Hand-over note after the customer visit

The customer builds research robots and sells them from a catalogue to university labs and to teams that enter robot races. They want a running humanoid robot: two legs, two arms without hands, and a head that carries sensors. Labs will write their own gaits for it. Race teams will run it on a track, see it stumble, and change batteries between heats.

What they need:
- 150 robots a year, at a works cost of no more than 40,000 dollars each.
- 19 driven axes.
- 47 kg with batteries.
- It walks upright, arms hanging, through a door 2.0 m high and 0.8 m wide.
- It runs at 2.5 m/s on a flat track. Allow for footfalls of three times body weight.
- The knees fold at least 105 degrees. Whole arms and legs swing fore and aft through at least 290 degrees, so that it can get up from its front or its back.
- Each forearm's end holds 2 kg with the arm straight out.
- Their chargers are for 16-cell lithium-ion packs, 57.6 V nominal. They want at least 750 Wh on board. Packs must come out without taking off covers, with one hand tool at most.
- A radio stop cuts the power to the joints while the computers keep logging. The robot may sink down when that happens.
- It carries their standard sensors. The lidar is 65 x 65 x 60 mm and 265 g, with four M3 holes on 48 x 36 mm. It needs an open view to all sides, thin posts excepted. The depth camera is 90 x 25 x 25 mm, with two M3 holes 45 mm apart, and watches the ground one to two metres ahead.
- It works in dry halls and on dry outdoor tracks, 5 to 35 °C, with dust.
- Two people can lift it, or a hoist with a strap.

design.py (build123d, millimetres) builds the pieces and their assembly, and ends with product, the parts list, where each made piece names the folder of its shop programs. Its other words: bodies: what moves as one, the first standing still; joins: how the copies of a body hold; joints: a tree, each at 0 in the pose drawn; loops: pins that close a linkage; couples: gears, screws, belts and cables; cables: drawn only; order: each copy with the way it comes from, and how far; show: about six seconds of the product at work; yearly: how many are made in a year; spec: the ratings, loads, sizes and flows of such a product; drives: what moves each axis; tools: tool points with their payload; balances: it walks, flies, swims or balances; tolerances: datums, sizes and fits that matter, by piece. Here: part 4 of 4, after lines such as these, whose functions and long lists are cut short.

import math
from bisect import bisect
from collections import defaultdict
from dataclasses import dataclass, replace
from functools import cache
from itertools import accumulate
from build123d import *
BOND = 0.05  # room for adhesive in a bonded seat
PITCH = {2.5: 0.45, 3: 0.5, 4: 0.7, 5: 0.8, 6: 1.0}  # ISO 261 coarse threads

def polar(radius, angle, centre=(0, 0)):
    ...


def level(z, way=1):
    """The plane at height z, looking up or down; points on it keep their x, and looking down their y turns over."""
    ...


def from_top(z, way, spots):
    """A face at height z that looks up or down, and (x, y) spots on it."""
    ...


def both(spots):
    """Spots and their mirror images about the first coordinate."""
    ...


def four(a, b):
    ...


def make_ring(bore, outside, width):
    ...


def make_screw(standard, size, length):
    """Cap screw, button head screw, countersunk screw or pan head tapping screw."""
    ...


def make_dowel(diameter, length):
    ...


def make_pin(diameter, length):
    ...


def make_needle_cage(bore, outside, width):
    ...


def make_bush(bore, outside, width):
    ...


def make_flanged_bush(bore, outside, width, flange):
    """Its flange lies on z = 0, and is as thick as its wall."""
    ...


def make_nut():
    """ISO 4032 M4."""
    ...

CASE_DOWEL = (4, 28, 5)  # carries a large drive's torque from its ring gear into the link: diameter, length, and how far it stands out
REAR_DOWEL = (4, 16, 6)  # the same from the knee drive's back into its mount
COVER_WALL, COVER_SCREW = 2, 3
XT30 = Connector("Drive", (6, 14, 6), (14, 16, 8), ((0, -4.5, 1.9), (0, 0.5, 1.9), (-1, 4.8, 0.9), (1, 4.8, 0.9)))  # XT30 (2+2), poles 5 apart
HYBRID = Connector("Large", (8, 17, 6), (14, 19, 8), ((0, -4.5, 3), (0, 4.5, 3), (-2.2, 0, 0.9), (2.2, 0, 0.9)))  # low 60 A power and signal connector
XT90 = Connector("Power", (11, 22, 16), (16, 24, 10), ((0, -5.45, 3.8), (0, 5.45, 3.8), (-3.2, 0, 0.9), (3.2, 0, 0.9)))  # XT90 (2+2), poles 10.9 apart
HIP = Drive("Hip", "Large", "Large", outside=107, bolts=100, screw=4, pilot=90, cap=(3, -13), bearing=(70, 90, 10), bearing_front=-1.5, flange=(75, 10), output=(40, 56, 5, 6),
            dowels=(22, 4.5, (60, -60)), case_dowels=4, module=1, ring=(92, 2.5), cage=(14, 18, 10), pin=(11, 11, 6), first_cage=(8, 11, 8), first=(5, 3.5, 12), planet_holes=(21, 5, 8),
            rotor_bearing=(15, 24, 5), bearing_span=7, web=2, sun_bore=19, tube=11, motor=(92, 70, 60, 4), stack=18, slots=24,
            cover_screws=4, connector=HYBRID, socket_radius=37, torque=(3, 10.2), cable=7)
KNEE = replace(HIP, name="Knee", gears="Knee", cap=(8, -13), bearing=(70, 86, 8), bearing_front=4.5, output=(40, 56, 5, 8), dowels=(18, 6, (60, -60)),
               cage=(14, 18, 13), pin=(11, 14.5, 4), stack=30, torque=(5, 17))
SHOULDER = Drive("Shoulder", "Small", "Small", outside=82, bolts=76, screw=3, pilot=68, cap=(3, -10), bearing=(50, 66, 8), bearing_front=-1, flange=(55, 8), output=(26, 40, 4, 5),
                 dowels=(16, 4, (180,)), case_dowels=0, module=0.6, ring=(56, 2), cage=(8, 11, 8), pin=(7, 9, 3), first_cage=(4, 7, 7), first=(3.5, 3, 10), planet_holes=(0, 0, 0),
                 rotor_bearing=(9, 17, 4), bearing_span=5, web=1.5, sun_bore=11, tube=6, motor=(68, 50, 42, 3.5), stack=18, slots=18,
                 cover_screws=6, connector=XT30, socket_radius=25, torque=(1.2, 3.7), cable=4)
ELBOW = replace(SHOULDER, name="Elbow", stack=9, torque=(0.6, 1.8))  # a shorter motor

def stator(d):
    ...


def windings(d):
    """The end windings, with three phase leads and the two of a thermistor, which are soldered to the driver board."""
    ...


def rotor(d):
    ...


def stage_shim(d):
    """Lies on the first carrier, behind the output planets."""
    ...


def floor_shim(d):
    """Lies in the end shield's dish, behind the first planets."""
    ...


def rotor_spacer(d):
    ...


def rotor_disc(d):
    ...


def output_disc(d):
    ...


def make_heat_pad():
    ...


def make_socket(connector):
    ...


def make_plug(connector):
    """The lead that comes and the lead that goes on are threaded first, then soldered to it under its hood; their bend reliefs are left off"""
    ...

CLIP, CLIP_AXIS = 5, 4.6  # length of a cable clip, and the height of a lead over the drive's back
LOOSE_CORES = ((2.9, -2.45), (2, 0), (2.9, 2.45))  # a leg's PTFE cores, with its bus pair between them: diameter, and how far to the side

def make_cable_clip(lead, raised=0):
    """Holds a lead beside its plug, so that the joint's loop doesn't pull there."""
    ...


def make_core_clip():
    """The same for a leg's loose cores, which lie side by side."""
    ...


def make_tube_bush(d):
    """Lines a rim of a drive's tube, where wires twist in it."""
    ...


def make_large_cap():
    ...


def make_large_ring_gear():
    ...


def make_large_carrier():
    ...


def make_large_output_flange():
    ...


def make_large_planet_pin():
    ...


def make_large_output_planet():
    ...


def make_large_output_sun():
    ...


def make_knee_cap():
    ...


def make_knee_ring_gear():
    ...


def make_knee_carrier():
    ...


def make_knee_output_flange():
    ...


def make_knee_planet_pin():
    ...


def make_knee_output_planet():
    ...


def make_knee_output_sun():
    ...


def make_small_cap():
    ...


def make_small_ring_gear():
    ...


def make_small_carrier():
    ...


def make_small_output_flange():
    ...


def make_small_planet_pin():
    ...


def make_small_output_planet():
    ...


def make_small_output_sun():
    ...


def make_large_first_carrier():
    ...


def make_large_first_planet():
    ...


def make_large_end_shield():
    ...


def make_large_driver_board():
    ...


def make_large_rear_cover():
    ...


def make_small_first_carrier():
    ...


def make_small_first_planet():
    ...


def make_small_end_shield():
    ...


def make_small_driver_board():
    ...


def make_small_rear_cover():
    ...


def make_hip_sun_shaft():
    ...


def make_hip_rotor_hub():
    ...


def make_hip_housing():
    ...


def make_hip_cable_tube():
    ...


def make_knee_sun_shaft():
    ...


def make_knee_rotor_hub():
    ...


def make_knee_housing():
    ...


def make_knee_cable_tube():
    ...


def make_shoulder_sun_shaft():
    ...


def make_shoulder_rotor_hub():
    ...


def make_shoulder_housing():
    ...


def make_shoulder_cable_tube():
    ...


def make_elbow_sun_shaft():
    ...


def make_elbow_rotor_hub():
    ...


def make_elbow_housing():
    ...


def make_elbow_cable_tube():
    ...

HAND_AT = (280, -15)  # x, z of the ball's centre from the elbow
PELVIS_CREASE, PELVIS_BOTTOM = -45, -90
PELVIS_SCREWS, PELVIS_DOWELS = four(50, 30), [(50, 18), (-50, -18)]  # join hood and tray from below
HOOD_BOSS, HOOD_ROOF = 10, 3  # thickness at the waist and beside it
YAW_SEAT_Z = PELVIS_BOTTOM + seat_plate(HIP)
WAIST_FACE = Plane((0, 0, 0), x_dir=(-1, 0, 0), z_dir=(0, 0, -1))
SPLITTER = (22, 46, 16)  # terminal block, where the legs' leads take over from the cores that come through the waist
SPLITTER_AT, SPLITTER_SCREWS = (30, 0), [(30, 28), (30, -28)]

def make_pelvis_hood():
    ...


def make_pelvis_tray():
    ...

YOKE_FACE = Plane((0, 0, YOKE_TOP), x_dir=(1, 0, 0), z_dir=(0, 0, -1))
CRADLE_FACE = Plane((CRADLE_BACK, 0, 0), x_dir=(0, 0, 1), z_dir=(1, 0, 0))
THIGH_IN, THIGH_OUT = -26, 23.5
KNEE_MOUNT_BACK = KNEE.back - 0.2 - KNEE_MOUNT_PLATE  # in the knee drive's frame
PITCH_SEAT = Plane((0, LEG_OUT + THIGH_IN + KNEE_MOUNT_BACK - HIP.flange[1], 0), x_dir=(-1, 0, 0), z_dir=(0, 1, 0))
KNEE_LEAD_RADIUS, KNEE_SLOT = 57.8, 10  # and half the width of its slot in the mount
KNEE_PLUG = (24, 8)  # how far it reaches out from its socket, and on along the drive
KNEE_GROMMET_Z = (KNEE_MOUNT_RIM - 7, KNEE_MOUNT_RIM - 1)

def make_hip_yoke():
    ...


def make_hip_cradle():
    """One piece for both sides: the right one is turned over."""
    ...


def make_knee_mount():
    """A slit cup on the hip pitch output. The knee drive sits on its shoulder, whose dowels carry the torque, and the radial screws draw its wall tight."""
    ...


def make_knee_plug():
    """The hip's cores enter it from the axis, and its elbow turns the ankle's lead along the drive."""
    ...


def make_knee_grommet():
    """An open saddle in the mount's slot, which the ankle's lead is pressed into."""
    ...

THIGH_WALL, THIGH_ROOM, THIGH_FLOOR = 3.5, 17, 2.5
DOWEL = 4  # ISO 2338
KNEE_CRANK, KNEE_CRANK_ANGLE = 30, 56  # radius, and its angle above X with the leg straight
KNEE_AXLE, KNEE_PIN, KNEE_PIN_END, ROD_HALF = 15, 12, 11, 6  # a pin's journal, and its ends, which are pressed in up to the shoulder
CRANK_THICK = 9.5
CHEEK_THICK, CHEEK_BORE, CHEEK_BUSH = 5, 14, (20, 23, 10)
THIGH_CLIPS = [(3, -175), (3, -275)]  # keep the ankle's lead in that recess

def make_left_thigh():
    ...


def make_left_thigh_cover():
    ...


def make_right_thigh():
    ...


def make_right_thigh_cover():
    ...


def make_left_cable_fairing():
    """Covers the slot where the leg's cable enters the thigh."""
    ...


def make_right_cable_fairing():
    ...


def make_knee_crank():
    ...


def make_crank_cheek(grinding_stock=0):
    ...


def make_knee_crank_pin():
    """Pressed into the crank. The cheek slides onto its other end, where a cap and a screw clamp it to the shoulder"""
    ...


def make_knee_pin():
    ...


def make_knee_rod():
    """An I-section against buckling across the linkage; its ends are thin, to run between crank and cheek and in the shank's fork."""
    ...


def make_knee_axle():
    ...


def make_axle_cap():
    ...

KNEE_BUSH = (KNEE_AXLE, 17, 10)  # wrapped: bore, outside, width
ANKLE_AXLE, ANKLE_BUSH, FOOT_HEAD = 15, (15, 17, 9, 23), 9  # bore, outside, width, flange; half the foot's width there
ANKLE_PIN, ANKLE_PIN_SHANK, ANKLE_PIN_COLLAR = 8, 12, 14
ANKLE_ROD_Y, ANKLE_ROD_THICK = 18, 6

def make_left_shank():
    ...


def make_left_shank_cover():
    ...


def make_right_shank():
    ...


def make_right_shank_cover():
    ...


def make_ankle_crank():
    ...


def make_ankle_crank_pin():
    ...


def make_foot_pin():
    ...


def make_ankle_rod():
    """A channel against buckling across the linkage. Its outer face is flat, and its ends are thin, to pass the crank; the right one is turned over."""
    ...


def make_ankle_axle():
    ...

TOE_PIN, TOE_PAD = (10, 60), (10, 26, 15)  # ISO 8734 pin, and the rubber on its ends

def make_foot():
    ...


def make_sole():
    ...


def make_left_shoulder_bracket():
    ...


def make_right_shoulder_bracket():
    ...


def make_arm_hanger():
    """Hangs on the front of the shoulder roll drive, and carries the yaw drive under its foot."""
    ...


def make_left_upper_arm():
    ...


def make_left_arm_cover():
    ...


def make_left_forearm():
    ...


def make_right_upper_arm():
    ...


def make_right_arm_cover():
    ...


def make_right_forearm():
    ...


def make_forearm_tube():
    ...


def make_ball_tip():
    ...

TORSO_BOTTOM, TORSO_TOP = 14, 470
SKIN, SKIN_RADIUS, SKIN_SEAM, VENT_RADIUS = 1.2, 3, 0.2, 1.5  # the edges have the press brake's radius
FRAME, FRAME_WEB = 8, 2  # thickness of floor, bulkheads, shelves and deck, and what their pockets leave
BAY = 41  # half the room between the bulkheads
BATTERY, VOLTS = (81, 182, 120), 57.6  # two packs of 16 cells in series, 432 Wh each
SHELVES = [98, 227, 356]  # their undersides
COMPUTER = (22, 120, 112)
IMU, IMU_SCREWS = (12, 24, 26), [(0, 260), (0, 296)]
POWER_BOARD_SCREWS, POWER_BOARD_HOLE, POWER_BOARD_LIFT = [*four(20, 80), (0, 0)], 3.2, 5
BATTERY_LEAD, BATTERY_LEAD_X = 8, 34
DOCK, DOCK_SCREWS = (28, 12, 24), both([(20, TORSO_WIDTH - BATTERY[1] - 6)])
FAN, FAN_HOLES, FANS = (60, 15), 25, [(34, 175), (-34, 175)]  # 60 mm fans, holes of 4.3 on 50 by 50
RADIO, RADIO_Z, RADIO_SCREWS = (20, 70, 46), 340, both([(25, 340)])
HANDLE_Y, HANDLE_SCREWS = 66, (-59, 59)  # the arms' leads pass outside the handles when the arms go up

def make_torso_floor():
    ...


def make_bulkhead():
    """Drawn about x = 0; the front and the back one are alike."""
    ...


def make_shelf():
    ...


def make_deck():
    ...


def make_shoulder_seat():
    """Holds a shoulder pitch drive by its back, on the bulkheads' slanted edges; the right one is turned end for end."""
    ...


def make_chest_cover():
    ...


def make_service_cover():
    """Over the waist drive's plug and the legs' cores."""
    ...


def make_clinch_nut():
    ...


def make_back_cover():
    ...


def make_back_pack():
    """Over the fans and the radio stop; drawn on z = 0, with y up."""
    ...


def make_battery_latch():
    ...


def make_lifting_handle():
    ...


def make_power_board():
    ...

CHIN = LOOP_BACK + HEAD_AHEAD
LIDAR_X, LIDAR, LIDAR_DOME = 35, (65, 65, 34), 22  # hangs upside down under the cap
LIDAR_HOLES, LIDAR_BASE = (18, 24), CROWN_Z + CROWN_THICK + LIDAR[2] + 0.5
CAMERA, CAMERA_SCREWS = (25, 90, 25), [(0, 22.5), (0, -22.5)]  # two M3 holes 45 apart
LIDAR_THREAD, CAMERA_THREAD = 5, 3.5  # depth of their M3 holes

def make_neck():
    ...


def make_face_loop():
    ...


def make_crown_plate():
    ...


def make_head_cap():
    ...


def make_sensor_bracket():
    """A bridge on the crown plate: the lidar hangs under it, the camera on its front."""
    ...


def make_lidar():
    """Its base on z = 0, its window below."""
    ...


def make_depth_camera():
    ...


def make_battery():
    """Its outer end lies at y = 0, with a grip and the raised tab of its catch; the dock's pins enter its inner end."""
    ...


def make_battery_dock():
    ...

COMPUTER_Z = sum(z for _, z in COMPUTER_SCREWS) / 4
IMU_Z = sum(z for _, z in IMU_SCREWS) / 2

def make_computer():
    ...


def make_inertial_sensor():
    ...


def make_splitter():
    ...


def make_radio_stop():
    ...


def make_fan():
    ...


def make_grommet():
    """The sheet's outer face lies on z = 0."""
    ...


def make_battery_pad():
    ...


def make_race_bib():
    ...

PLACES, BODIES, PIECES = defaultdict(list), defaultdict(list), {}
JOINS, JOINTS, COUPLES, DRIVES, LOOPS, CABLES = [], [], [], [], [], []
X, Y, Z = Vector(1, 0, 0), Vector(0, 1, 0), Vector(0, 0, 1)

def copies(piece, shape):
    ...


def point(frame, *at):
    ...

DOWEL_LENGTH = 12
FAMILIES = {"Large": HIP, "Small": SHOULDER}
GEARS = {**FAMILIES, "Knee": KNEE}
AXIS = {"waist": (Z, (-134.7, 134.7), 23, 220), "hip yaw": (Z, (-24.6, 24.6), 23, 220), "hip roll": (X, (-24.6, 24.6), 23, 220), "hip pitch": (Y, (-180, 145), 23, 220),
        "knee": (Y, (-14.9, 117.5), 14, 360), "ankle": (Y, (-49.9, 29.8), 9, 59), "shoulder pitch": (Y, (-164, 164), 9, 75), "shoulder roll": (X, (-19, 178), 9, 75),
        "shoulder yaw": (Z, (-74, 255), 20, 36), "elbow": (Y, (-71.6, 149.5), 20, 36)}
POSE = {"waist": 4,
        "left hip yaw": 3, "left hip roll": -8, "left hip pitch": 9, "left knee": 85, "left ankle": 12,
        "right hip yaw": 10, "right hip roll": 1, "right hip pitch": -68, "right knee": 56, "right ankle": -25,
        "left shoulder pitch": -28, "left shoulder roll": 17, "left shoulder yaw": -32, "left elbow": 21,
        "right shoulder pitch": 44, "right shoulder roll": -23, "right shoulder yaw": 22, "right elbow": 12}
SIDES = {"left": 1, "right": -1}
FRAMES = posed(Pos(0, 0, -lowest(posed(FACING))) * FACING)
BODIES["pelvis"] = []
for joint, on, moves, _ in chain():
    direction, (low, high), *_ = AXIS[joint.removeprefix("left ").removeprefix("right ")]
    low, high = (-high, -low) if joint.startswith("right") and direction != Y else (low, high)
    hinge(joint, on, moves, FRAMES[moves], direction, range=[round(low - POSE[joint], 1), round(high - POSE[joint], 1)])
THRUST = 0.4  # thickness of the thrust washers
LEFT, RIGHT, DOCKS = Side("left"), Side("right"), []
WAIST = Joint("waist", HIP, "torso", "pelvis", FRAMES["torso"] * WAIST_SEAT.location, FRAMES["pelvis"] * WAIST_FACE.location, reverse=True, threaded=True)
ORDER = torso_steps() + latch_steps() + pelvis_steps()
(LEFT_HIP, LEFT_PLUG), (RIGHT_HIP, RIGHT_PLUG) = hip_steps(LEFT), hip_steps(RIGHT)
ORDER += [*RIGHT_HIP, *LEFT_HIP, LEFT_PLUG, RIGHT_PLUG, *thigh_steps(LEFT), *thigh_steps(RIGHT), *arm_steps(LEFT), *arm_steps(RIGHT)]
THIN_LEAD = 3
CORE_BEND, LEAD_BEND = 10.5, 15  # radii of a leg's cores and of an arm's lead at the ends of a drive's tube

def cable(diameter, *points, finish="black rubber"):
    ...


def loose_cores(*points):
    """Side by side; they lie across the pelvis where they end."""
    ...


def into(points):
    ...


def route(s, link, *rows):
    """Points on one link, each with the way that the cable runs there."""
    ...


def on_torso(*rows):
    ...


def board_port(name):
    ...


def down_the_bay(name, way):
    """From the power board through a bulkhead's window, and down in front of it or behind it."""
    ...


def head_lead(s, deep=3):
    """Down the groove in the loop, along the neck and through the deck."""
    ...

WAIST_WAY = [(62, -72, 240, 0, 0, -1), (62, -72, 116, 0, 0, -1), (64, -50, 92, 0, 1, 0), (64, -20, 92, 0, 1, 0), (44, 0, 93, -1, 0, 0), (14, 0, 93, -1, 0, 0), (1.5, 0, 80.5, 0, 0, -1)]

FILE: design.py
def hip_cores(s):
    """From the pitch drive's plug through its tube to the knee drive's plug: they lie on the axis, and only twist."""
    inner, outer = PITCH_SEAT.origin.Y + HIP.back - CLIP_AXIS, THIGH_IN + KNEE.back - CLIP_AXIS
    plug, bend = HIP.socket_radius - HIP.connector.plug[0] / 2, CORE_BEND
    for diameter, aside in LOOSE_CORES:
        cable(diameter, *route(s, "cradle", (-plug, inner, aside, 1, 0, 0), (1 - bend, inner, aside, 1, 0, 0), (1, inner + bend, aside, 0, 1, 0)),
              *route(s, "thigh", (aside, outer - bend, 0, 0, 1, 0), (aside, outer, -bend, 0, 0, -1), (aside, outer, -plug, 0, 0, -1)))


# The hip yaw's service loop, in the yoke's frame: it drops from the pelvis beside the yaw axis, hangs under the hip, and comes up behind the roll drive.
YAW_LOOP = [(-34, -66, 0, 0, 0, -1), (-30, -62, -65, 0, 0.2, -1), (-32, -22, -108, -0.15, 1, -0.05), (-62, 32, -86, -0.7, 0.6, 0.5), (-114, 50, -30, -0.3, 0.1, 1), (-120, 47, 8, 0, -0.2, 1)]


def leg_cables(s):
    d, side = HIP.cable, 90 * s.k
    block_top = YAW_SEAT_Z + SPLITTER[2]
    loose_cores(*down_the_bay(f"{s.side} leg", s.k), *on_torso(*[(s.k * x, y, z, s.k * u, v, w) for x, y, z, u, v, w in WAIST_WAY]),
                s.via("pelvis", s.k * 1.5, 0, -HOOD_BOSS, 0, 0, -1), s.via("pelvis", SPLITTER_AT[0] - 6, 11, block_top, 0, 0, -1))
    for way in (1, -1):
        lead = [*s.yaw.port(side * way), *route(s, "pelvis", (way * 35, 33, -16, way * 0.2, -1, -0.6), (way * 33, 13, -42, 0, -0.1, -1))]
        if way > 0:
            cable(d, *lead, s.via("pelvis", SPLITTER_AT[0] + 5, 11, block_top, 0, 0, -1))
        else:
            cable(d, *lead, s.via("pelvis", -28, 11, PELVIS_BOTTOM, 0, 0, -1), *route(s, "yoke", *YAW_LOOP), *into(s.roll.port(side)))
    cable(d, *s.roll.port(180), *route(s, "yoke", (-117.5, -20, 2, 0, -1, -0.2), (-116, -48, -4, 0.1, -1, -0.2), (-90, -73, -10, 1, -0.1, -0.2)), *into(s.pitch.port(0)))
    hip_cores(s)
    plug, drop = THIGH_IN + KNEE.board_back - KNEE.connector.socket[2] + KNEE_PLUG[1], -KNEE_LEAD_RADIUS
    beyond, recess = THIGH_IN + KNEE_GROMMET_Z[1], THIGH_IN + THIGH_FLOOR + CLIP_AXIS
    cable(d, *route(s, "thigh", (0, plug, drop, 0, 1, 0), (0, beyond + 8, drop, 0, 1, 0), (3, -36, -79, 0, 0.15, -1), (3, -31.5, -100, 0, 0.25, -1), (3, recess, -145, 0, 0, -1),
                    *[(x, recess, z, 0, 0, -1) for x, z in THIGH_CLIPS], (2, recess, -292, 0, 0, -1), (2, -31, -340, 0, -0.4, -1), (22, -58, -392, 0, -0.4, -1)),
          s.via("shank", 4, -72, -34, -0.2, 0.1, -1), *into(s.ankle.port(0)))


def arm_cables(s):
    d, side = SHOULDER.cable, 90 * s.k
    high = LEAD_BEND + 4
    cable(d, board_port(f"{s.side} arm"), s.swing.behind(-16, s.k * 10, 6, 0.2, s.k, 0.1), s.swing.behind(5, s.k * 28, 5, 1, 0, 0), *into(s.swing.port(-side)))
    cable(d, *s.swing.port(side), s.swing.behind(12.5, -s.k * 28.5, 12, -1, 0, -0.6), s.swing.behind(0, -s.k * LEAD_BEND, high, 0, s.k, 0), *s.swing.through(),
          *route(s, "shoulder", (-LEAD_BEND, 12, 0, -1, 0, 0), (-36, 12, 0, -1, 0, 0), (-58, -6, -30, -0.1, -0.6, -1), (-57, -30, -96, 0, -0.1, -1), (-57, 3, -119, 0, 1, 0.5),
                 (-46, 39, -54, 0.15, 0.42, 0.91)), *into(s.lift.port(180)))
    cable(d, *s.lift.port(side), *route(s, "hanger", (-40, 74, -12, 0, 0, -1), (-40, 44, -58, 0.3, -1, -0.5)), *into(s.twist.port(side)))
    cable(d, *s.twist.port(180), *route(s, "hanger", (12, -1, -62.5, 1, 0, 0.25), (24.5, 12, -61.5, 0, 1, 0), (24.5, 34, -61.5, 0, 1, 0), (30, 55, -90, 0.1, 0.1, -1), (4, 58, -134, -1, 0, 0),
                                       (-26, 60, -92, -0.1, 0, 1), (-21, 33, -56.5, 0.2, -1, 0), (*polar(LEAD_BEND, 135), -56.5, 1, -1, 0)), *s.twist.through(),
          *route(s, "upper arm", (0, 0, -40, 0, 0, -1), (4, -12, -90, 0.1, -0.5, -1), (6, -30, -123, 0.1, -0.35, -1)), *into(s.elbow.port(0)))


for name, way, z in (("lower battery", 1, SHELVES[0]), ("upper battery", -1, SHELVES[1])):
    cable(BATTERY_LEAD, *on_torso((way * DOCK[0] / 2, -89, z + 22, way, 0, 0), (way * BATTERY_LEAD_X, -92, z + 48, 0, 0, 1), (way * BATTERY_LEAD_X, -93, SHELVES[-1] + 4, 0, 0, 1)), *into([board_port(name)]))
cable(HIP.cable, *down_the_bay("waist", -1), *on_torso((-64, 72, 240, 0, 0, -1), (-64, 72, 108, 0, 0, -1), (-67, 48, 83, 0, -1, 0), (-67, 23, 83, 0, -1, 0)), *into(WAIST.port(0)))
COMPUTER_X, COMPUTER_TOP, COMPUTER_BOTTOM = BAY + FRAME + 8, COMPUTER_Z + COMPUTER[2] / 2, COMPUTER_Z - COMPUTER[2] / 2
for name, way in (("front computer", 1), ("back computer", -1)):
    cable(SHOULDER.cable, *down_the_bay(name, way), *on_torso((way * COMPUTER_X, 34, COMPUTER_TOP, 0, 0, -1)))
cable(SHOULDER.cable, *on_torso((COMPUTER_X, 24, COMPUTER_BOTTOM, 0, 0, -1), (38, 24, 90, -1, 0, 0), (-38, 24, 90, -1, 0, 0), (-COMPUTER_X, 24, COMPUTER_BOTTOM, 0, 0, 1)))  # Ethernet
cable(THIN_LEAD, *on_torso((-55, IMU[1] / 2, IMU_Z, 0, 1, 0), (-COMPUTER_X, 25, IMU_Z - 14, 0, 0, -1), (-COMPUTER_X, 20, COMPUTER_TOP, 0, 0, -1)))
RADIO_FOOT = RADIO_Z - RADIO[2] / 2
cable(SHOULDER.cable, *down_the_bay("stop and fans", -1), *on_torso((-59, 0, RADIO_FOOT, 0, 0, -1), (-74, 0, RADIO_FOOT - 15, -1, 0, 0), (-89, 0, RADIO_FOOT, 0, 0, 1)))
for y, z in FANS:
    cable(THIN_LEAD, *on_torso((-85, 0.7 * y, RADIO_FOOT, 0, 0, -1), (-83, y, z + FAN[0] / 2, 0, 0, -1)))
cable(THIN_LEAD, LEFT.via("torso", CHIN - 1.5, LIDAR[1] / 2, 702, 0, 1, 0), *head_lead(LEFT, 1.5), LEFT.via("torso", 52, 32, 402, 0.2, 0.1, -1), *into([board_port("lidar")]))
cable(THIN_LEAD, LEFT.via("torso", CHIN - 1.5, LIDAR[1] / 2, 706, 0, 1, 0), *head_lead(LEFT, 4.5), *on_torso((54, 14, 418, 1, 0.2, -1), (62, 20, 380, 0, 0, -1), (COMPUTER_X, 20, COMPUTER_TOP, 0, 0, -1)))  # Ethernet
cable(THIN_LEAD, RIGHT.via("torso", CHIN + 22, CAMERA[1] / 2, 701, -0.6, 0.8, 0), *head_lead(RIGHT), *on_torso((52, 4, 415, 1, 0.1, -1), (60, 10, 380, 0, 0, -1), (COMPUTER_X, 10, COMPUTER_TOP, 0, 0, -1)))
for s in (LEFT, RIGHT):
    leg_cables(s)
    arm_cables(s)
cable(14, *route(RIGHT, "torso", (-65.5, HANDLE_Y, TORSO_TOP + 16, -1, 0, 0), (-82, 70, TORSO_TOP + 11, -1, 0.2, -0.4), (-112, 100, 410, 0, 0.1, -1), (-118, 122, 200, 0, 0.1, -1), (-122, 146, 40, 0, 0.15, -1)), finish="black fabric")

AL6, AL7, CASE_STEEL = "aluminium 6061-T6", "aluminium 7075-T6", "case-hardening steel 16MnCr5"
BLACK, PLASTIC = "black anodised", "#1c1d20 plastic"


def made(name, material, finish, folder=None):
    PIECES[name] = {"folder": folder or name.lower().replace(" ", "_"), "material": material, "finish": finish}


def bought(name, what, material, finish, grams, **more):
    PIECES[name] = {"bought": what, "material": material, "finish": finish, "grams": round(grams, 1), **more}


def threads(spots, start, end):
    return [{"male": False, "d": 3, "pitch": PITCH[3], "from": [*spot, start], "to": [*spot, end]} for spot in spots]


def ring_grams(bore, outside, width, density=7.0):
    return math.pi / 4 * (outside**2 - bore**2) * width * density / 1000


def races(bore, outside):
    """Outside of a bearing's inner ring, and bore of its outer ring."""
    return bore + 0.34 * (outside - bore), bore + 0.36 * (outside - bore)


def bearing_ring(sizes, outer):
    bore, outside, width = sizes
    return make_ring(races(bore, outside)[1], outside, width) if outer else make_ring(bore, races(bore, outside)[0], width)


def bought_bearing(name, what, sizes):
    bore, outside, width = sizes
    bought(name + " inner", what, "bearing steel", "ground steel", ring_grams(bore, races(bore, outside)[0], width))
    bought(name + " outer", what, "bearing steel", "ground steel", ring_grams(races(bore, outside)[1], outside, width, 6))


def bought_bush(name, sizes):
    bought(name, "PTFE-lined wrapped steel bush {} x {} x {}".format(*sizes), "steel, bronze and PTFE", "bronze", ring_grams(*sizes))


def bought_pin(name, size, length):
    bought(name, f"hardened dowel pin {size} m6 x {length}, steel, ISO 8734", "bearing steel", "bright steel", ring_grams(0, size, length, 7.85))


def bought_shim(name, sizes):
    bought(name, "hardened shim ring {:g} x {:g} x {:g}".format(*sizes), "spring steel", "bright steel", ring_grams(*sizes, 7.85))


def bought_cage(name, sizes):
    bought(name, "needle roller and cage assembly {} x {} x {}".format(*sizes), "bearing steel", "bright steel", ring_grams(*sizes, 4.5))


def seal(d):
    """As sold: its lip is 0.4 a side smaller than the flange that it runs on."""
    return d.flange[0] - 0.8, d.flange[0] + 6, 2.5


for gears, d in GEARS.items():
    for piece, material, finish in (("cap", AL6, BLACK if d is SHOULDER else "aluminium"), ("ring gear", "alloy steel 42CrMo4", "nickel"), ("carrier", AL7, "aluminium"), ("output flange", AL7, BLACK),
                                    ("planet pin", CASE_STEEL, "ground steel"), ("output planet", CASE_STEEL, "steel"), ("output sun", CASE_STEEL, "steel")):
        made(f"{gears} {piece}", material, finish)
    bought_bearing(f"{gears} output bearing", "slim crossed roller bearing {} x {} x {}, full complement".format(*d.bearing), d.bearing)
    bought_cage(f"{gears} planet needle bearing", d.cage)
    bought_pin(f"{gears} dowel", d.output[3], d.dowels[0])
for family, d in FAMILIES.items():
    for piece, material, finish in (("rear cover", AL6, BLACK), ("end shield", AL7, "aluminium"), ("first carrier", "alloy steel 42CrMo4", "steel"), ("first planet", CASE_STEEL, "steel"), ("driver board", "FR4", "green")):
        made(f"{family} {piece}", material, finish)
    bought_bearing(f"{family} rotor bearing", "BEARING 6802" if d is HIP else "ball bearing 689, 9 x 17 x 4", d.rotor_bearing)
    bought_cage(f"{family} first needle bearing", d.first_cage)
    bought_pin(f"{family} first pin", d.first_cage[0], d.first[2])
    for name, sizes in (("stage shim", stage_shim(d)), ("floor shim", floor_shim(d)), ("rotor spacer", rotor_spacer(d))):
        bought_shim(f"{family} {name}", sizes)
    bought(f"{family} seal", "rotary lip seal {} x {} x {}".format(d.flange[0], *seal(d)[1:]), "rubber NBR", "black rubber", ring_grams(*seal(d), 1.5))
    for name, sizes in (("rotor magnet", rotor_disc(d)), ("output magnet", output_disc(d))):
        bought(f"{family} {name}", "nonius encoder disc {1} x {0:.0f} x {2}, 32 and 31 pole pairs, on a steel back".format(*sizes), "steel and bonded ferrite", "nickel", ring_grams(*sizes, 5.5))
for d in (HIP, KNEE, SHOULDER, ELBOW):
    made(f"{d.name} housing", AL6, BLACK)
    made(f"{d.name} sun shaft", CASE_STEEL, "steel")
    made(f"{d.name} rotor hub", AL7, "aluminium")
    made(f"{d.name} cable tube", "stainless steel 304", "stainless steel")
    motor = f"frameless torque motor {d.motor[0]} x {d.stack}, 58 V, {d.torque[0]} N m rated, {d.torque[1]} N m peak, with thermistor"
    bought(f"{d.name} stator", motor, "laminated silicon steel and copper", "steel", ring_grams(d.motor[1] + 1, d.motor[0], d.stack, 6.2))
    bought(f"{d.name} windings", motor, "copper, potted", "copper", ring_grams(d.motor[1] + 3.6, d.motor[0] - 4.5, 2 * d.motor[3], 3.6))
    bought(f"{d.name} rotor", motor, "steel ring with neodymium magnets", "nickel", ring_grams(d.motor[2], d.motor[1], d.stack))
for connector, kind, amperes, colour, grams in ((XT30, "XT30 (2+2)", 30, "black", 1.5), (HYBRID, "low power and signal (2+2)", 60, "black", 3), (XT90, "XT90 (2+2)", 90, "yellow", 6)):
    bought(f"{connector.name} socket", f"{kind} board socket, {amperes} A peak", "PA6 with brass contacts", f"{colour} plastic", grams)
    bought(f"{connector.name} plug", f"{kind} right-angle plug, {amperes} A peak", "PA6 with brass contacts", f"{colour} plastic", 2 * grams)
bought("Knee plug", "low power and signal (2+2) plug with solder cups and an elbow hood, 60 A peak", "PA6 with brass contacts", "black plastic", 9)
bought("Heat pad", "thermal gap pad 50 x 11 x 3, 6 W/m K, self-adhesive", "silicone", "grey rubber", 5)
bought("Tube bush", "flanged cable bush 9 x 10 x 6", "PTFE", "white plastic", 0.2)
bought("Small tube bush", "flanged cable bush 4.4 x 5 x 6", "PTFE", "white plastic", 0.1)
bought("Core clip", "bond-on flat cable clip 8 x 3", "PA6", "black plastic", 0.3)
PIECES["Case dowel"], PIECES["Rear dowel"] = ({"bought": f"ISO2338 {size}x{length}"} for size, length, _ in (CASE_DOWEL, REAR_DOWEL))
for side in ("Left", "Right"):
    for piece in ("thigh", "thigh cover", "shank", "shank cover", "shoulder bracket", "upper arm", "forearm"):
        made(f"{side} {piece}", AL7, BLACK)
    for piece in ("cable fairing", "arm cover"):
        made(f"{side} {piece}", "ASA", PLASTIC)
for piece in ("Pelvis hood", "Pelvis tray", "Hip yoke", "Hip cradle", "Knee mount", "Foot", "Arm hanger", "Knee rod", "Axle cap", "Crown plate"):
    made(piece, AL7, BLACK)
for piece in ("Torso floor", "Bulkhead", "Shelf", "Deck", "Shoulder seat", "Lifting handle", "Neck", "Face loop", "Forearm tube"):
    made(piece, AL6, BLACK)
for piece in ("Back pack", "Head cap", "Sensor bracket"):
    made(piece, "ASA", PLASTIC)
for piece in ("Chest cover", "Back cover", "Service cover"):
    made(piece, "aluminium 5052-H32", BLACK)
for piece in ("Knee axle", "Ankle axle"):
    made(piece, CASE_STEEL, "blackened steel")
for piece in ("Knee pin", "Knee crank pin", "Ankle crank pin", "Foot pin"):
    made(piece, CASE_STEEL, "ground steel")
for piece in ("Knee crank", "Crank cheek", "Ankle crank", "Ankle rod"):
    made(piece, "alloy steel 42CrMo4", "blackened steel")  # from quenched and tempered bar
made("Battery latch", AL6, "aluminium")
made("Power board", "FR4", "green")
made("Sole", "rubber", "black rubber")
made("Ball tip", "rubber", "black rubber")
bought("Battery", "lithium-ion battery pack 57.6 V 7.5 Ah, 16S, 80 A peak, with protection board, fuse and thermistor", "cells in PC V0", PLASTIC, 2550)
bought("Battery dock", "blind-mate battery connector 80 A", "PBT with brass contacts", "black plastic", 18)
bought("Computer", "embedded computer 19 V 45 W with heat sink, 2 x Ethernet, USB and RS-485", "aluminium", "aluminium", 340)
bought("Inertial sensor", "inertial measurement unit, 6 axes, USB 5 V", "aluminium", "aluminium", 15)
bought("Radio stop", "radio emergency stop receiver 12 V, contact opens on stop or loss of signal", "ABS", "black plastic", 55, threads=threads([(y, 0) for y, _ in RADIO_SCREWS], 0, 8))
bought("Fan", "fan 60 x 15, 12 V 2 W", "PBT", "black plastic", 41)
bought("Splitter", "screw terminal block, 4 poles of 57 A and 4 signal poles", "PA6", "black plastic", 36)
bought("Lidar", "3D lidar 360 x 59 degrees, 12 V 6.5 W, Ethernet", "aluminium", "#15181f plastic", 265, threads=threads(four(*LIDAR_HOLES), 0, -LIDAR_THREAD))
bought("Depth camera", "stereo depth camera 90 x 25 x 25, USB 5 V", "aluminium", "dark grey paint", 72, threads=threads(CAMERA_SCREWS, 0, CAMERA_THREAD))
bought("Race bib", "self-adhesive race bib, plain", "PVC", "#8e2540 plastic", 6)
bought("Spacer", "nylon board spacer 3.2 x 6 x 5", "PA6", "white plastic", 0.2)
KNEE_ROD_BUSH, ANKLE_ROD_BUSH = (KNEE_PIN, KNEE_PIN + 2, 2 * ROD_HALF), (ANKLE_PIN, ANKLE_PIN + 2, ANKLE_ROD_THICK)
for name, sizes in (("Knee rod bush", KNEE_ROD_BUSH), ("Ankle rod bush", ANKLE_ROD_BUSH), ("Knee bush", KNEE_BUSH), ("Cheek bush", CHEEK_BUSH)):
    bought_bush(name, sizes)
bought("Ankle bush", "PTFE-lined wrapped steel flanged bush {} x {} x {}".format(*ANKLE_BUSH), "steel, bronze and PTFE", "bronze", 4.5)
PIECES["Clinch nut"] = {"bought": "CLINCH M3"}
for lead in (HIP.cable, SHOULDER.cable):
    for name in ("Cable clip", "Raised cable clip"):
        bought(f"{name} {lead}", f"bond-on {name.lower()} for a {lead} mm lead", "PA6", "black plastic", 0.3)
bought("Knee grommet", "open saddle 20 x 6 x 6 for a 7 mm lead", "rubber", "black rubber", 1)
bought("Grommet", f"open grommet, bore 15, for a hole of 20 in {SKIN} sheet", "rubber", "black rubber", 1.9)
bought("Battery pad", "self-adhesive foam strip 6 x 1.5, film-faced", "foam", "black rubber", 0.5)
bought("Knee thrust washer", f"thrust shim 15 x 28 x {THRUST}", "phosphor bronze", "bronze", 1.5)
bought("Toe pad", "rubber roller sleeve 10 x 26 x 15", "rubber", "black rubber", 8)
bought_pin("Toe pin", *TOE_PIN)
PIECES["Cover dowel"] = {"bought": f"ISO2338 {DOWEL}x{DOWEL_LENGTH}"}
PIECES["Pelvis dowel"] = {"bought": f"ISO2338 {HIP.output[3]}x{DOWEL_LENGTH}"}
PIECES["Nut M4"] = {"bought": "ISO4032 M4"}
STANDARDS = {"Screw": "ISO4762", "Button screw": "ISO7380", "Countersunk screw": "ISO10642", "Tapping screw": "TAPPING"}
for name in PLACES:
    kind, _, size = name.rpartition(" ")
    if kind in STANDARDS:
        PIECES[name] = {"bought": f"{STANDARDS[kind]} {size}"}

# Matched pairs: their pin holes are reamed through both pieces in one set-up, and the two are numbered and stay together
PAIRS = [*[[f"{gears} carrier", f"{gears} output flange"] for gears in GEARS], *[[f"{side} shank", f"{side} shank cover"] for side in ("Left", "Right")]]
# Pin holes of pieces that must fit any mate are reamed in one set-up, each within this zone of its true position
PIN_POSITION = 0.02


def pin_holes(*faces):
    """Each is a face and the spots on it."""
    return {"features": [{"at": point(plane.location, *spot, -1), "position": PIN_POSITION} for plane, spots in faces for spot in spots]}


TOLERANCES = {
    "together": PAIRS,
    "Pelvis hood": pin_holes(from_top(PELVIS_CREASE, -1, PELVIS_DOWELS), (WAIST_FACE.reverse(), HIP.dowel_spots)),
    "Pelvis tray": pin_holes(from_top(PELVIS_CREASE, 1, PELVIS_DOWELS)),
    **{f"{d.gears} {piece}": pin_holes((level(z), d.dowel_spots)) for d in (HIP, KNEE) for piece, z in (("carrier", d.bearing_front), ("output flange", d.flange[1]))},
    "Hip yoke": pin_holes((YOKE_FACE.reverse(), HIP.dowel_spots)),
    "Hip cradle": pin_holes((CRADLE_FACE.reverse(), HIP.dowel_spots)),
    "Knee housing": pin_holes((level(KNEE.housing_back, -1), KNEE.case_dowel_spots)),
    "Knee mount": pin_holes((level(KNEE.rim_back), KNEE.case_dowel_spots), (level(KNEE_MOUNT_BACK, -1), HIP.dowel_spots)),
    "Knee crank": pin_holes((level(CRANK_THICK), both([(KNEE_CRANK, 0)]) + KNEE.dowel_spots)),
    "Crank cheek": pin_holes((level(CHEEK_THICK), both([(KNEE_CRANK, 0)]))),
}

GAIT = {"hip pitch": (9, -45, -68, -22), "knee": (85, 112, 56, 30), "ankle": (12, 0, -25, -8), "hip roll": (-4, 2, 0, -3), "hip yaw": (3, 0, -6, 0),
        "shoulder pitch": (-28, 8, 44, 8), "shoulder roll": (17, 20, 23, 20), "shoulder yaw": (-32, -20, -22, -20), "elbow": (21, 5, 12, 30)}


def stride(moment):
    move = {"waist": (4, -4, -12, -4)[moment % 4] - POSE["waist"]}
    for name, angles in GAIT.items():
        mirror = 1 if AXIS[name][0] == Y else -1
        move[f"left {name}"] = angles[moment % 4] - POSE[f"left {name}"]
        move[f"right {name}"] = mirror * angles[(moment + 2) % 4] - POSE[f"right {name}"]
    return move


if __name__ == "__main__":
    assembly = Compound(children=[
        *copies("Large cap", make_large_cap()),  # Large cap
        *copies("Large ring gear", make_large_ring_gear()),  # Large ring gear
        *copies("Large carrier", make_large_carrier()),  # Large carrier
        *copies("Large output flange", make_large_output_flange()),  # Large output flange
        *copies("Large planet pin", make_large_planet_pin()),  # Large planet pin
        *copies("Large output planet", make_large_output_planet()),  # Large output planet
        *copies("Large output sun", make_large_output_sun()),  # Large output sun
        *copies("Large output bearing outer", bearing_ring(HIP.bearing, outer=True)),  # Large output bearing outer
        *copies("Large output bearing inner", bearing_ring(HIP.bearing, outer=False)),  # Large output bearing inner
        *copies("Large planet needle bearing", make_needle_cage(*HIP.cage)),  # Large planet needle bearing
        *copies("Large dowel", make_pin(HIP.output[3], HIP.dowels[0])),  # Large dowel
        *copies("Knee cap", make_knee_cap()),  # Knee cap
        *copies("Knee ring gear", make_knee_ring_gear()),  # Knee ring gear
        *copies("Knee carrier", make_knee_carrier()),  # Knee carrier
        *copies("Knee output flange", make_knee_output_flange()),  # Knee output flange
        *copies("Knee planet pin", make_knee_planet_pin()),  # Knee planet pin
        *copies("Knee output planet", make_knee_output_planet()),  # Knee output planet
        *copies("Knee output sun", make_knee_output_sun()),  # Knee output sun
        *copies("Knee output bearing outer", bearing_ring(KNEE.bearing, outer=True)),  # Knee output bearing outer
        *copies("Knee output bearing inner", bearing_ring(KNEE.bearing, outer=False)),  # Knee output bearing inner
        *copies("Knee planet needle bearing", make_needle_cage(*KNEE.cage)),  # Knee planet needle bearing
        *copies("Knee dowel", make_pin(KNEE.output[3], KNEE.dowels[0])),  # Knee dowel
        *copies("Small cap", make_small_cap()),  # Small cap
        *copies("Small ring gear", make_small_ring_gear()),  # Small ring gear
        *copies("Small carrier", make_small_carrier()),  # Small carrier
        *copies("Small output flange", make_small_output_flange()),  # Small output flange
        *copies("Small planet pin", make_small_planet_pin()),  # Small planet pin
        *copies("Small output planet", make_small_output_planet()),  # Small output planet
        *copies("Small output sun", make_small_output_sun()),  # Small output sun
        *copies("Small output bearing outer", bearing_ring(SHOULDER.bearing, outer=True)),  # Small output bearing outer
        *copies("Small output bearing inner", bearing_ring(SHOULDER.bearing, outer=False)),  # Small output bearing inner
        *copies("Small planet needle bearing", make_needle_cage(*SHOULDER.cage)),  # Small planet needle bearing
        *copies("Small dowel", make_pin(SHOULDER.output[3], SHOULDER.dowels[0])),  # Small dowel
        *copies("Large first carrier", make_large_first_carrier()),  # Large first carrier
        *copies("Large first planet", make_large_first_planet()),  # Large first planet
        *copies("Large end shield", make_large_end_shield()),  # Large end shield
        *copies("Large driver board", make_large_driver_board()),  # Large driver board
        *copies("Large rear cover", make_large_rear_cover()),  # Large rear cover
        *copies("Large rotor bearing outer", bearing_ring(HIP.rotor_bearing, outer=True)),  # Large rotor bearing outer
        *copies("Large rotor bearing inner", bearing_ring(HIP.rotor_bearing, outer=False)),  # Large rotor bearing inner
        *copies("Large first needle bearing", make_needle_cage(*HIP.first_cage)),  # Large first needle bearing
        *copies("Large first pin", make_pin(HIP.first_cage[0], HIP.first[2])),  # Large first pin
        *copies("Large stage shim", make_ring(*stage_shim(HIP))),  # Large stage shim
        *copies("Large floor shim", make_ring(*floor_shim(HIP))),  # Large floor shim
        *copies("Large rotor spacer", make_ring(*rotor_spacer(HIP))),  # Large rotor spacer
        *copies("Large seal", make_ring(*seal(HIP))),  # Large seal
        *copies("Large rotor magnet", make_ring(*rotor_disc(HIP))),  # Large rotor magnet
        *copies("Large output magnet", make_ring(*output_disc(HIP))),  # Large output magnet
        *copies("Small first carrier", make_small_first_carrier()),  # Small first carrier
        *copies("Small first planet", make_small_first_planet()),  # Small first planet
        *copies("Small end shield", make_small_end_shield()),  # Small end shield
        *copies("Small driver board", make_small_driver_board()),  # Small driver board
        *copies("Small rear cover", make_small_rear_cover()),  # Small rear cover
        *copies("Small rotor bearing outer", bearing_ring(SHOULDER.rotor_bearing, outer=True)),  # Small rotor bearing outer
        *copies("Small rotor bearing inner", bearing_ring(SHOULDER.rotor_bearing, outer=False)),  # Small rotor bearing inner
        *copies("Small first needle bearing", make_needle_cage(*SHOULDER.first_cage)),  # Small first needle bearing
        *copies("Small first pin", make_pin(SHOULDER.first_cage[0], SHOULDER.first[2])),  # Small first pin
        *copies("Small stage shim", make_ring(*stage_shim(SHOULDER))),  # Small stage shim
        *copies("Small floor shim", make_ring(*floor_shim(SHOULDER))),  # Small floor shim
        *copies("Small rotor spacer", make_ring(*rotor_spacer(SHOULDER))),  # Small rotor spacer
        *copies("Small seal", make_ring(*seal(SHOULDER))),  # Small seal
        *copies("Small rotor magnet", make_ring(*rotor_disc(SHOULDER))),  # Small rotor magnet
        *copies("Small output magnet", make_ring(*output_disc(SHOULDER))),  # Small output magnet
        *copies("Hip housing", make_hip_housing()),  # Hip housing
        *copies("Hip sun shaft", make_hip_sun_shaft()),  # Hip sun shaft
        *copies("Hip rotor hub", make_hip_rotor_hub()),  # Hip rotor hub
        *copies("Hip cable tube", make_hip_cable_tube()),  # Hip cable tube
        *copies("Hip stator", stator(HIP)),  # Hip stator
        *copies("Hip windings", windings(HIP)),  # Hip windings
        *copies("Hip rotor", rotor(HIP)),  # Hip rotor
        *copies("Knee housing", make_knee_housing()),  # Knee housing
        *copies("Knee sun shaft", make_knee_sun_shaft()),  # Knee sun shaft
        *copies("Knee rotor hub", make_knee_rotor_hub()),  # Knee rotor hub
        *copies("Knee cable tube", make_knee_cable_tube()),  # Knee cable tube
        *copies("Knee stator", stator(KNEE)),  # Knee stator
        *copies("Knee windings", windings(KNEE)),  # Knee windings
        *copies("Knee rotor", rotor(KNEE)),  # Knee rotor
        *copies("Shoulder housing", make_shoulder_housing()),  # Shoulder housing
        *copies("Shoulder sun shaft", make_shoulder_sun_shaft()),  # Shoulder sun shaft
        *copies("Shoulder rotor hub", make_shoulder_rotor_hub()),  # Shoulder rotor hub
        *copies("Shoulder cable tube", make_shoulder_cable_tube()),  # Shoulder cable tube
        *copies("Shoulder stator", stator(SHOULDER)),  # Shoulder stator
        *copies("Shoulder windings", windings(SHOULDER)),  # Shoulder windings
        *copies("Shoulder rotor", rotor(SHOULDER)),  # Shoulder rotor
        *copies("Elbow housing", make_elbow_housing()),  # Elbow housing
        *copies("Elbow sun shaft", make_elbow_sun_shaft()),  # Elbow sun shaft
        *copies("Elbow rotor hub", make_elbow_rotor_hub()),  # Elbow rotor hub

        *copies("Elbow cable tube", make_elbow_cable_tube()),  # Elbow cable tube
        *copies("Elbow stator", stator(ELBOW)),  # Elbow stator
        *copies("Elbow windings", windings(ELBOW)),  # Elbow windings
        *copies("Elbow rotor", rotor(ELBOW)),  # Elbow rotor
        *copies("Drive socket", make_socket(XT30)),  # Drive socket
        *copies("Drive plug", make_plug(XT30)),  # Drive plug
        *copies("Large socket", make_socket(HYBRID)),  # Large socket
        *copies("Large plug", make_plug(HYBRID)),  # Large plug
        *copies("Power socket", make_socket(XT90)),  # Power socket
        *copies("Power plug", make_plug(XT90)),  # Power plug
        *copies("Knee plug", make_knee_plug()),  # Knee plug
        *copies("Heat pad", make_heat_pad()),  # Heat pad
        *copies("Tube bush", make_tube_bush(HIP)),  # Tube bush
        *copies("Small tube bush", make_tube_bush(SHOULDER)),  # Small tube bush
        *copies("Core clip", make_core_clip()),  # Core clip
        *copies("Service cover", make_service_cover()),  # Service cover
        *copies("Clinch nut", make_clinch_nut()),  # Clinch nut
        *copies("Knee pin", make_knee_pin()),  # Knee pin
        *copies("Knee crank pin", make_knee_crank_pin()),  # Knee crank pin
        *copies("Ankle crank pin", make_ankle_crank_pin()),  # Ankle crank pin
        *copies("Foot pin", make_foot_pin()),  # Foot pin
        *copies("Case dowel", make_dowel(*CASE_DOWEL[:2])),  # Case dowel
        *copies("Rear dowel", make_dowel(*REAR_DOWEL[:2])),  # Rear dowel
        *copies("Ankle bush", make_flanged_bush(*ANKLE_BUSH)),  # Ankle bush
        *copies("Torso floor", make_torso_floor()),  # Torso floor
        *copies("Bulkhead", make_bulkhead()),  # Bulkhead
        *copies("Pelvis hood", make_pelvis_hood()),  # Pelvis hood
        *copies("Shelf", make_shelf()),  # Shelf
        *copies("Battery dock", make_battery_dock()),  # Battery dock
        *copies("Battery pad", make_battery_pad()),  # Battery pad
        *copies("Power board", make_power_board()),  # Power board
        *copies("Spacer", make_ring(3.2, 6, POWER_BOARD_LIFT)),  # Spacer
        *copies("Computer", make_computer()),  # Computer
        *copies("Inertial sensor", make_inertial_sensor()),  # Inertial sensor
        *copies("Cable clip 4", make_cable_clip(SHOULDER.cable)),  # Cable clip 4
        *copies("Shoulder seat", make_shoulder_seat()),  # Shoulder seat
        *copies("Lifting handle", make_lifting_handle()),  # Lifting handle
        *copies("Deck", make_deck()),  # Deck
        *copies("Neck", make_neck()),  # Neck
        *copies("Sensor bracket", make_sensor_bracket()),  # Sensor bracket
        *copies("Depth camera", make_depth_camera()),  # Depth camera
        *copies("Lidar", make_lidar()),  # Lidar
        *copies("Face loop", make_face_loop()),  # Face loop
        *copies("Crown plate", make_crown_plate()),  # Crown plate
        *copies("Head cap", make_head_cap()),  # Head cap
        *copies("Chest cover", make_chest_cover()),  # Chest cover
        *copies("Race bib", make_race_bib()),  # Race bib
        *copies("Back cover", make_back_cover()),  # Back cover
        *copies("Fan", make_fan()),  # Fan
        *copies("Grommet", make_grommet()),  # Grommet
        *copies("Nut M4", make_nut()),  # Nut M4
        *copies("Radio stop", make_radio_stop()),  # Radio stop
        *copies("Back pack", make_back_pack()),  # Back pack
        *copies("Battery", make_battery()),  # Battery
        *copies("Battery latch", make_battery_latch()),  # Battery latch
        *copies("Pelvis tray", make_pelvis_tray()),  # Pelvis tray
        *copies("Pelvis dowel", make_dowel(HIP.output[3], DOWEL_LENGTH)),  # Pelvis dowel
        *copies("Splitter", make_splitter()),  # Splitter
        *copies("Cable clip 7", make_cable_clip(HIP.cable)),  # Cable clip 7
        *copies("Raised cable clip 7", make_cable_clip(HIP.cable, COVER_WALL)),  # Raised cable clip 7
        *copies("Hip cradle", make_hip_cradle()),  # Hip cradle
        *copies("Hip yoke", make_hip_yoke()),  # Hip yoke
        *copies("Left thigh", make_left_thigh()),  # Left thigh
        *copies("Knee crank", make_knee_crank()),  # Knee crank
        *copies("Crank cheek", make_crank_cheek()),  # Crank cheek
        *copies("Left thigh cover", make_left_thigh_cover()),  # Left thigh cover
        *copies("Cheek bush", make_bush(*CHEEK_BUSH)),  # Cheek bush
        *copies("Knee mount", make_knee_mount()),  # Knee mount
        *copies("Knee grommet", make_knee_grommet()),  # Knee grommet
        *copies("Cover dowel", make_dowel(DOWEL, DOWEL_LENGTH)),  # Cover dowel
        *copies("Knee thrust washer", make_ring(KNEE_AXLE + 0.2, 28, THRUST)),  # Knee thrust washer
        *copies("Left cable fairing", make_left_cable_fairing()),  # Left cable fairing
        *copies("Left shank", make_left_shank()),  # Left shank
        *copies("Left shank cover", make_left_shank_cover()),  # Left shank cover
        *copies("Ankle crank", make_ankle_crank()),  # Ankle crank
        *copies("Knee bush", make_bush(*KNEE_BUSH)),  # Knee bush
        *copies("Foot", make_foot()),  # Foot
        *copies("Sole", make_sole()),  # Sole
        *copies("Toe pin", make_pin(*TOE_PIN)),  # Toe pin
        *copies("Toe pad", make_ring(TOE_PAD[0] + BOND, *TOE_PAD[1:])),  # Toe pad
        *copies("Ankle rod", make_ankle_rod()),  # Ankle rod
        *copies("Ankle rod bush", make_bush(*ANKLE_ROD_BUSH)),  # Ankle rod bush
        *copies("Knee rod", make_knee_rod()),  # Knee rod
        *copies("Knee rod bush", make_bush(*KNEE_ROD_BUSH)),  # Knee rod bush
        *copies("Ankle axle", make_ankle_axle()),  # Ankle axle
        *copies("Axle cap", make_axle_cap()),  # Axle cap
        *copies("Knee axle", make_knee_axle()),  # Knee axle
        *copies("Right thigh", make_right_thigh()),  # Right thigh
        *copies("Right thigh cover", make_right_thigh_cover()),  # Right thigh cover
        *copies("Right cable fairing", make_right_cable_fairing()),  # Right cable fairing
        *copies("Right shank", make_right_shank()),  # Right shank
        *copies("Right shank cover", make_right_shank_cover()),  # Right shank cover
        *copies("Raised cable clip 4", make_cable_clip(SHOULDER.cable, COVER_WALL)),  # Raised cable clip 4
        *copies("Arm hanger", make_arm_hanger()),  # Arm hanger
        *copies("Left forearm", make_left_forearm()),  # Left forearm
        *copies("Forearm tube", make_forearm_tube()),  # Forearm tube
        *copies("Ball tip", make_ball_tip()),  # Ball tip
        *copies("Left shoulder bracket", make_left_shoulder_bracket()),  # Left shoulder bracket
        *copies("Left upper arm", make_left_upper_arm()),  # Left upper arm
        *copies("Left arm cover", make_left_arm_cover()),  # Left arm cover
        *copies("Right forearm", make_right_forearm()),  # Right forearm
        *copies("Right shoulder bracket", make_right_shoulder_bracket()),  # Right shoulder bracket
        *copies("Right upper arm", make_right_upper_arm()),  # Right upper arm
        *copies("Right arm cover", make_right_arm_cover()),  # Right arm cover
        *copies("Screw M4x25", make_screw("ISO4762", 4, 25)),  # Screw M4x25
        *copies("Button screw M3x8", make_screw("ISO7380", 3, 8)),  # Button screw M3x8
        *copies("Screw M4x30", make_screw("ISO4762", 4, 30)),  # Screw M4x30
        *copies("Screw M4x16", make_screw("ISO4762", 4, 16)),  # Screw M4x16
        *copies("Screw M5x30", make_screw("ISO4762", 5, 30)),  # Screw M5x30
        *copies("Screw M3x10", make_screw("ISO4762", 3, 10)),  # Screw M3x10
        *copies("Screw M3x12", make_screw("ISO4762", 3, 12)),  # Screw M3x12
        *copies("Screw M3x8", make_screw("ISO4762", 3, 8)),  # Screw M3x8
        *copies("Screw M3x18", make_screw("ISO4762", 3, 18)),  # Screw M3x18
        *copies("Screw M4x12", make_screw("ISO4762", 4, 12)),  # Screw M4x12
        *copies("Screw M5x16", make_screw("ISO4762", 5, 16)),  # Screw M5x16
        *copies("Button screw M3x6", make_screw("ISO7380", 3, 6)),  # Button screw M3x6
        *copies("Button screw M4x12", make_screw("ISO7380", 4, 12)),  # Button screw M4x12
        *copies("Tapping screw 2.9x13", make_screw("TAPPING", 2.9, 13)),  # Tapping screw 2.9x13
        *copies("Screw M4x18", make_screw("ISO4762", 4, 18)),  # Screw M4x18
        *copies("Button screw M4x20", make_screw("ISO7380", 4, 20)),  # Button screw M4x20
        *copies("Tapping screw 2.9x9.5", make_screw("TAPPING", 2.9, 9.5)),  # Tapping screw 2.9x9.5
        *copies("Screw M5x25", make_screw("ISO4762", 5, 25)),  # Screw M5x25
        *copies("Button screw M5x30", make_screw("ISO7380", 5, 30)),  # Button screw M5x30
        *copies("Countersunk screw M4x10", make_screw("ISO10642", 4, 10)),  # Countersunk screw M4x10
        *copies("Screw M5x18", make_screw("ISO4762", 5, 18)),  # Screw M5x18
        *copies("Screw M3x22", make_screw("ISO4762", 3, 22)),  # Screw M3x22
        *copies("Screw M4x20", make_screw("ISO4762", 4, 20)),  # Screw M4x20
        *copies("Button screw M5x10", make_screw("ISO7380", 5, 10)),  # Button screw M5x10
        *copies("Screw M3x16", make_screw("ISO4762", 3, 16)),  # Screw M3x16
        *copies("Screw M4x22", make_screw("ISO4762", 4, 22)),  # Screw M4x22
        *copies("Screw M3x14", make_screw("ISO4762", 3, 14)),  # Screw M3x14
        *copies("Screw M4x35", make_screw("ISO4762", 4, 35)),  # Screw M4x35
    ])

product = {
    "name": "Running humanoid robot, 19 axes",
    "yearly": 150,
    "balances": True,
    "pieces": PIECES,
    "bodies": BODIES,
    "joins": JOINS,
    "joints": JOINTS,
    "loops": LOOPS,
    "couples": COUPLES,
    "drives": DRIVES,
    "cables": CABLES,
    "tools": [{"on": f"Ball tip-{k + 1}", "at": point(FRAMES[f"{side} forearm"], HAND_AT[0], 0, HAND_AT[1]), "payload_kg": 2} for k, side in enumerate(SIDES)],
    "order": ORDER,
    "tolerances": TOLERANCES,
    "show": [{"move": stride(k), "seconds": 0.5} for k in range(1, 6)],  # from the pose into the gait, and once round it
    "spec": {"grams": 47000, "volts": VOLTS},
}
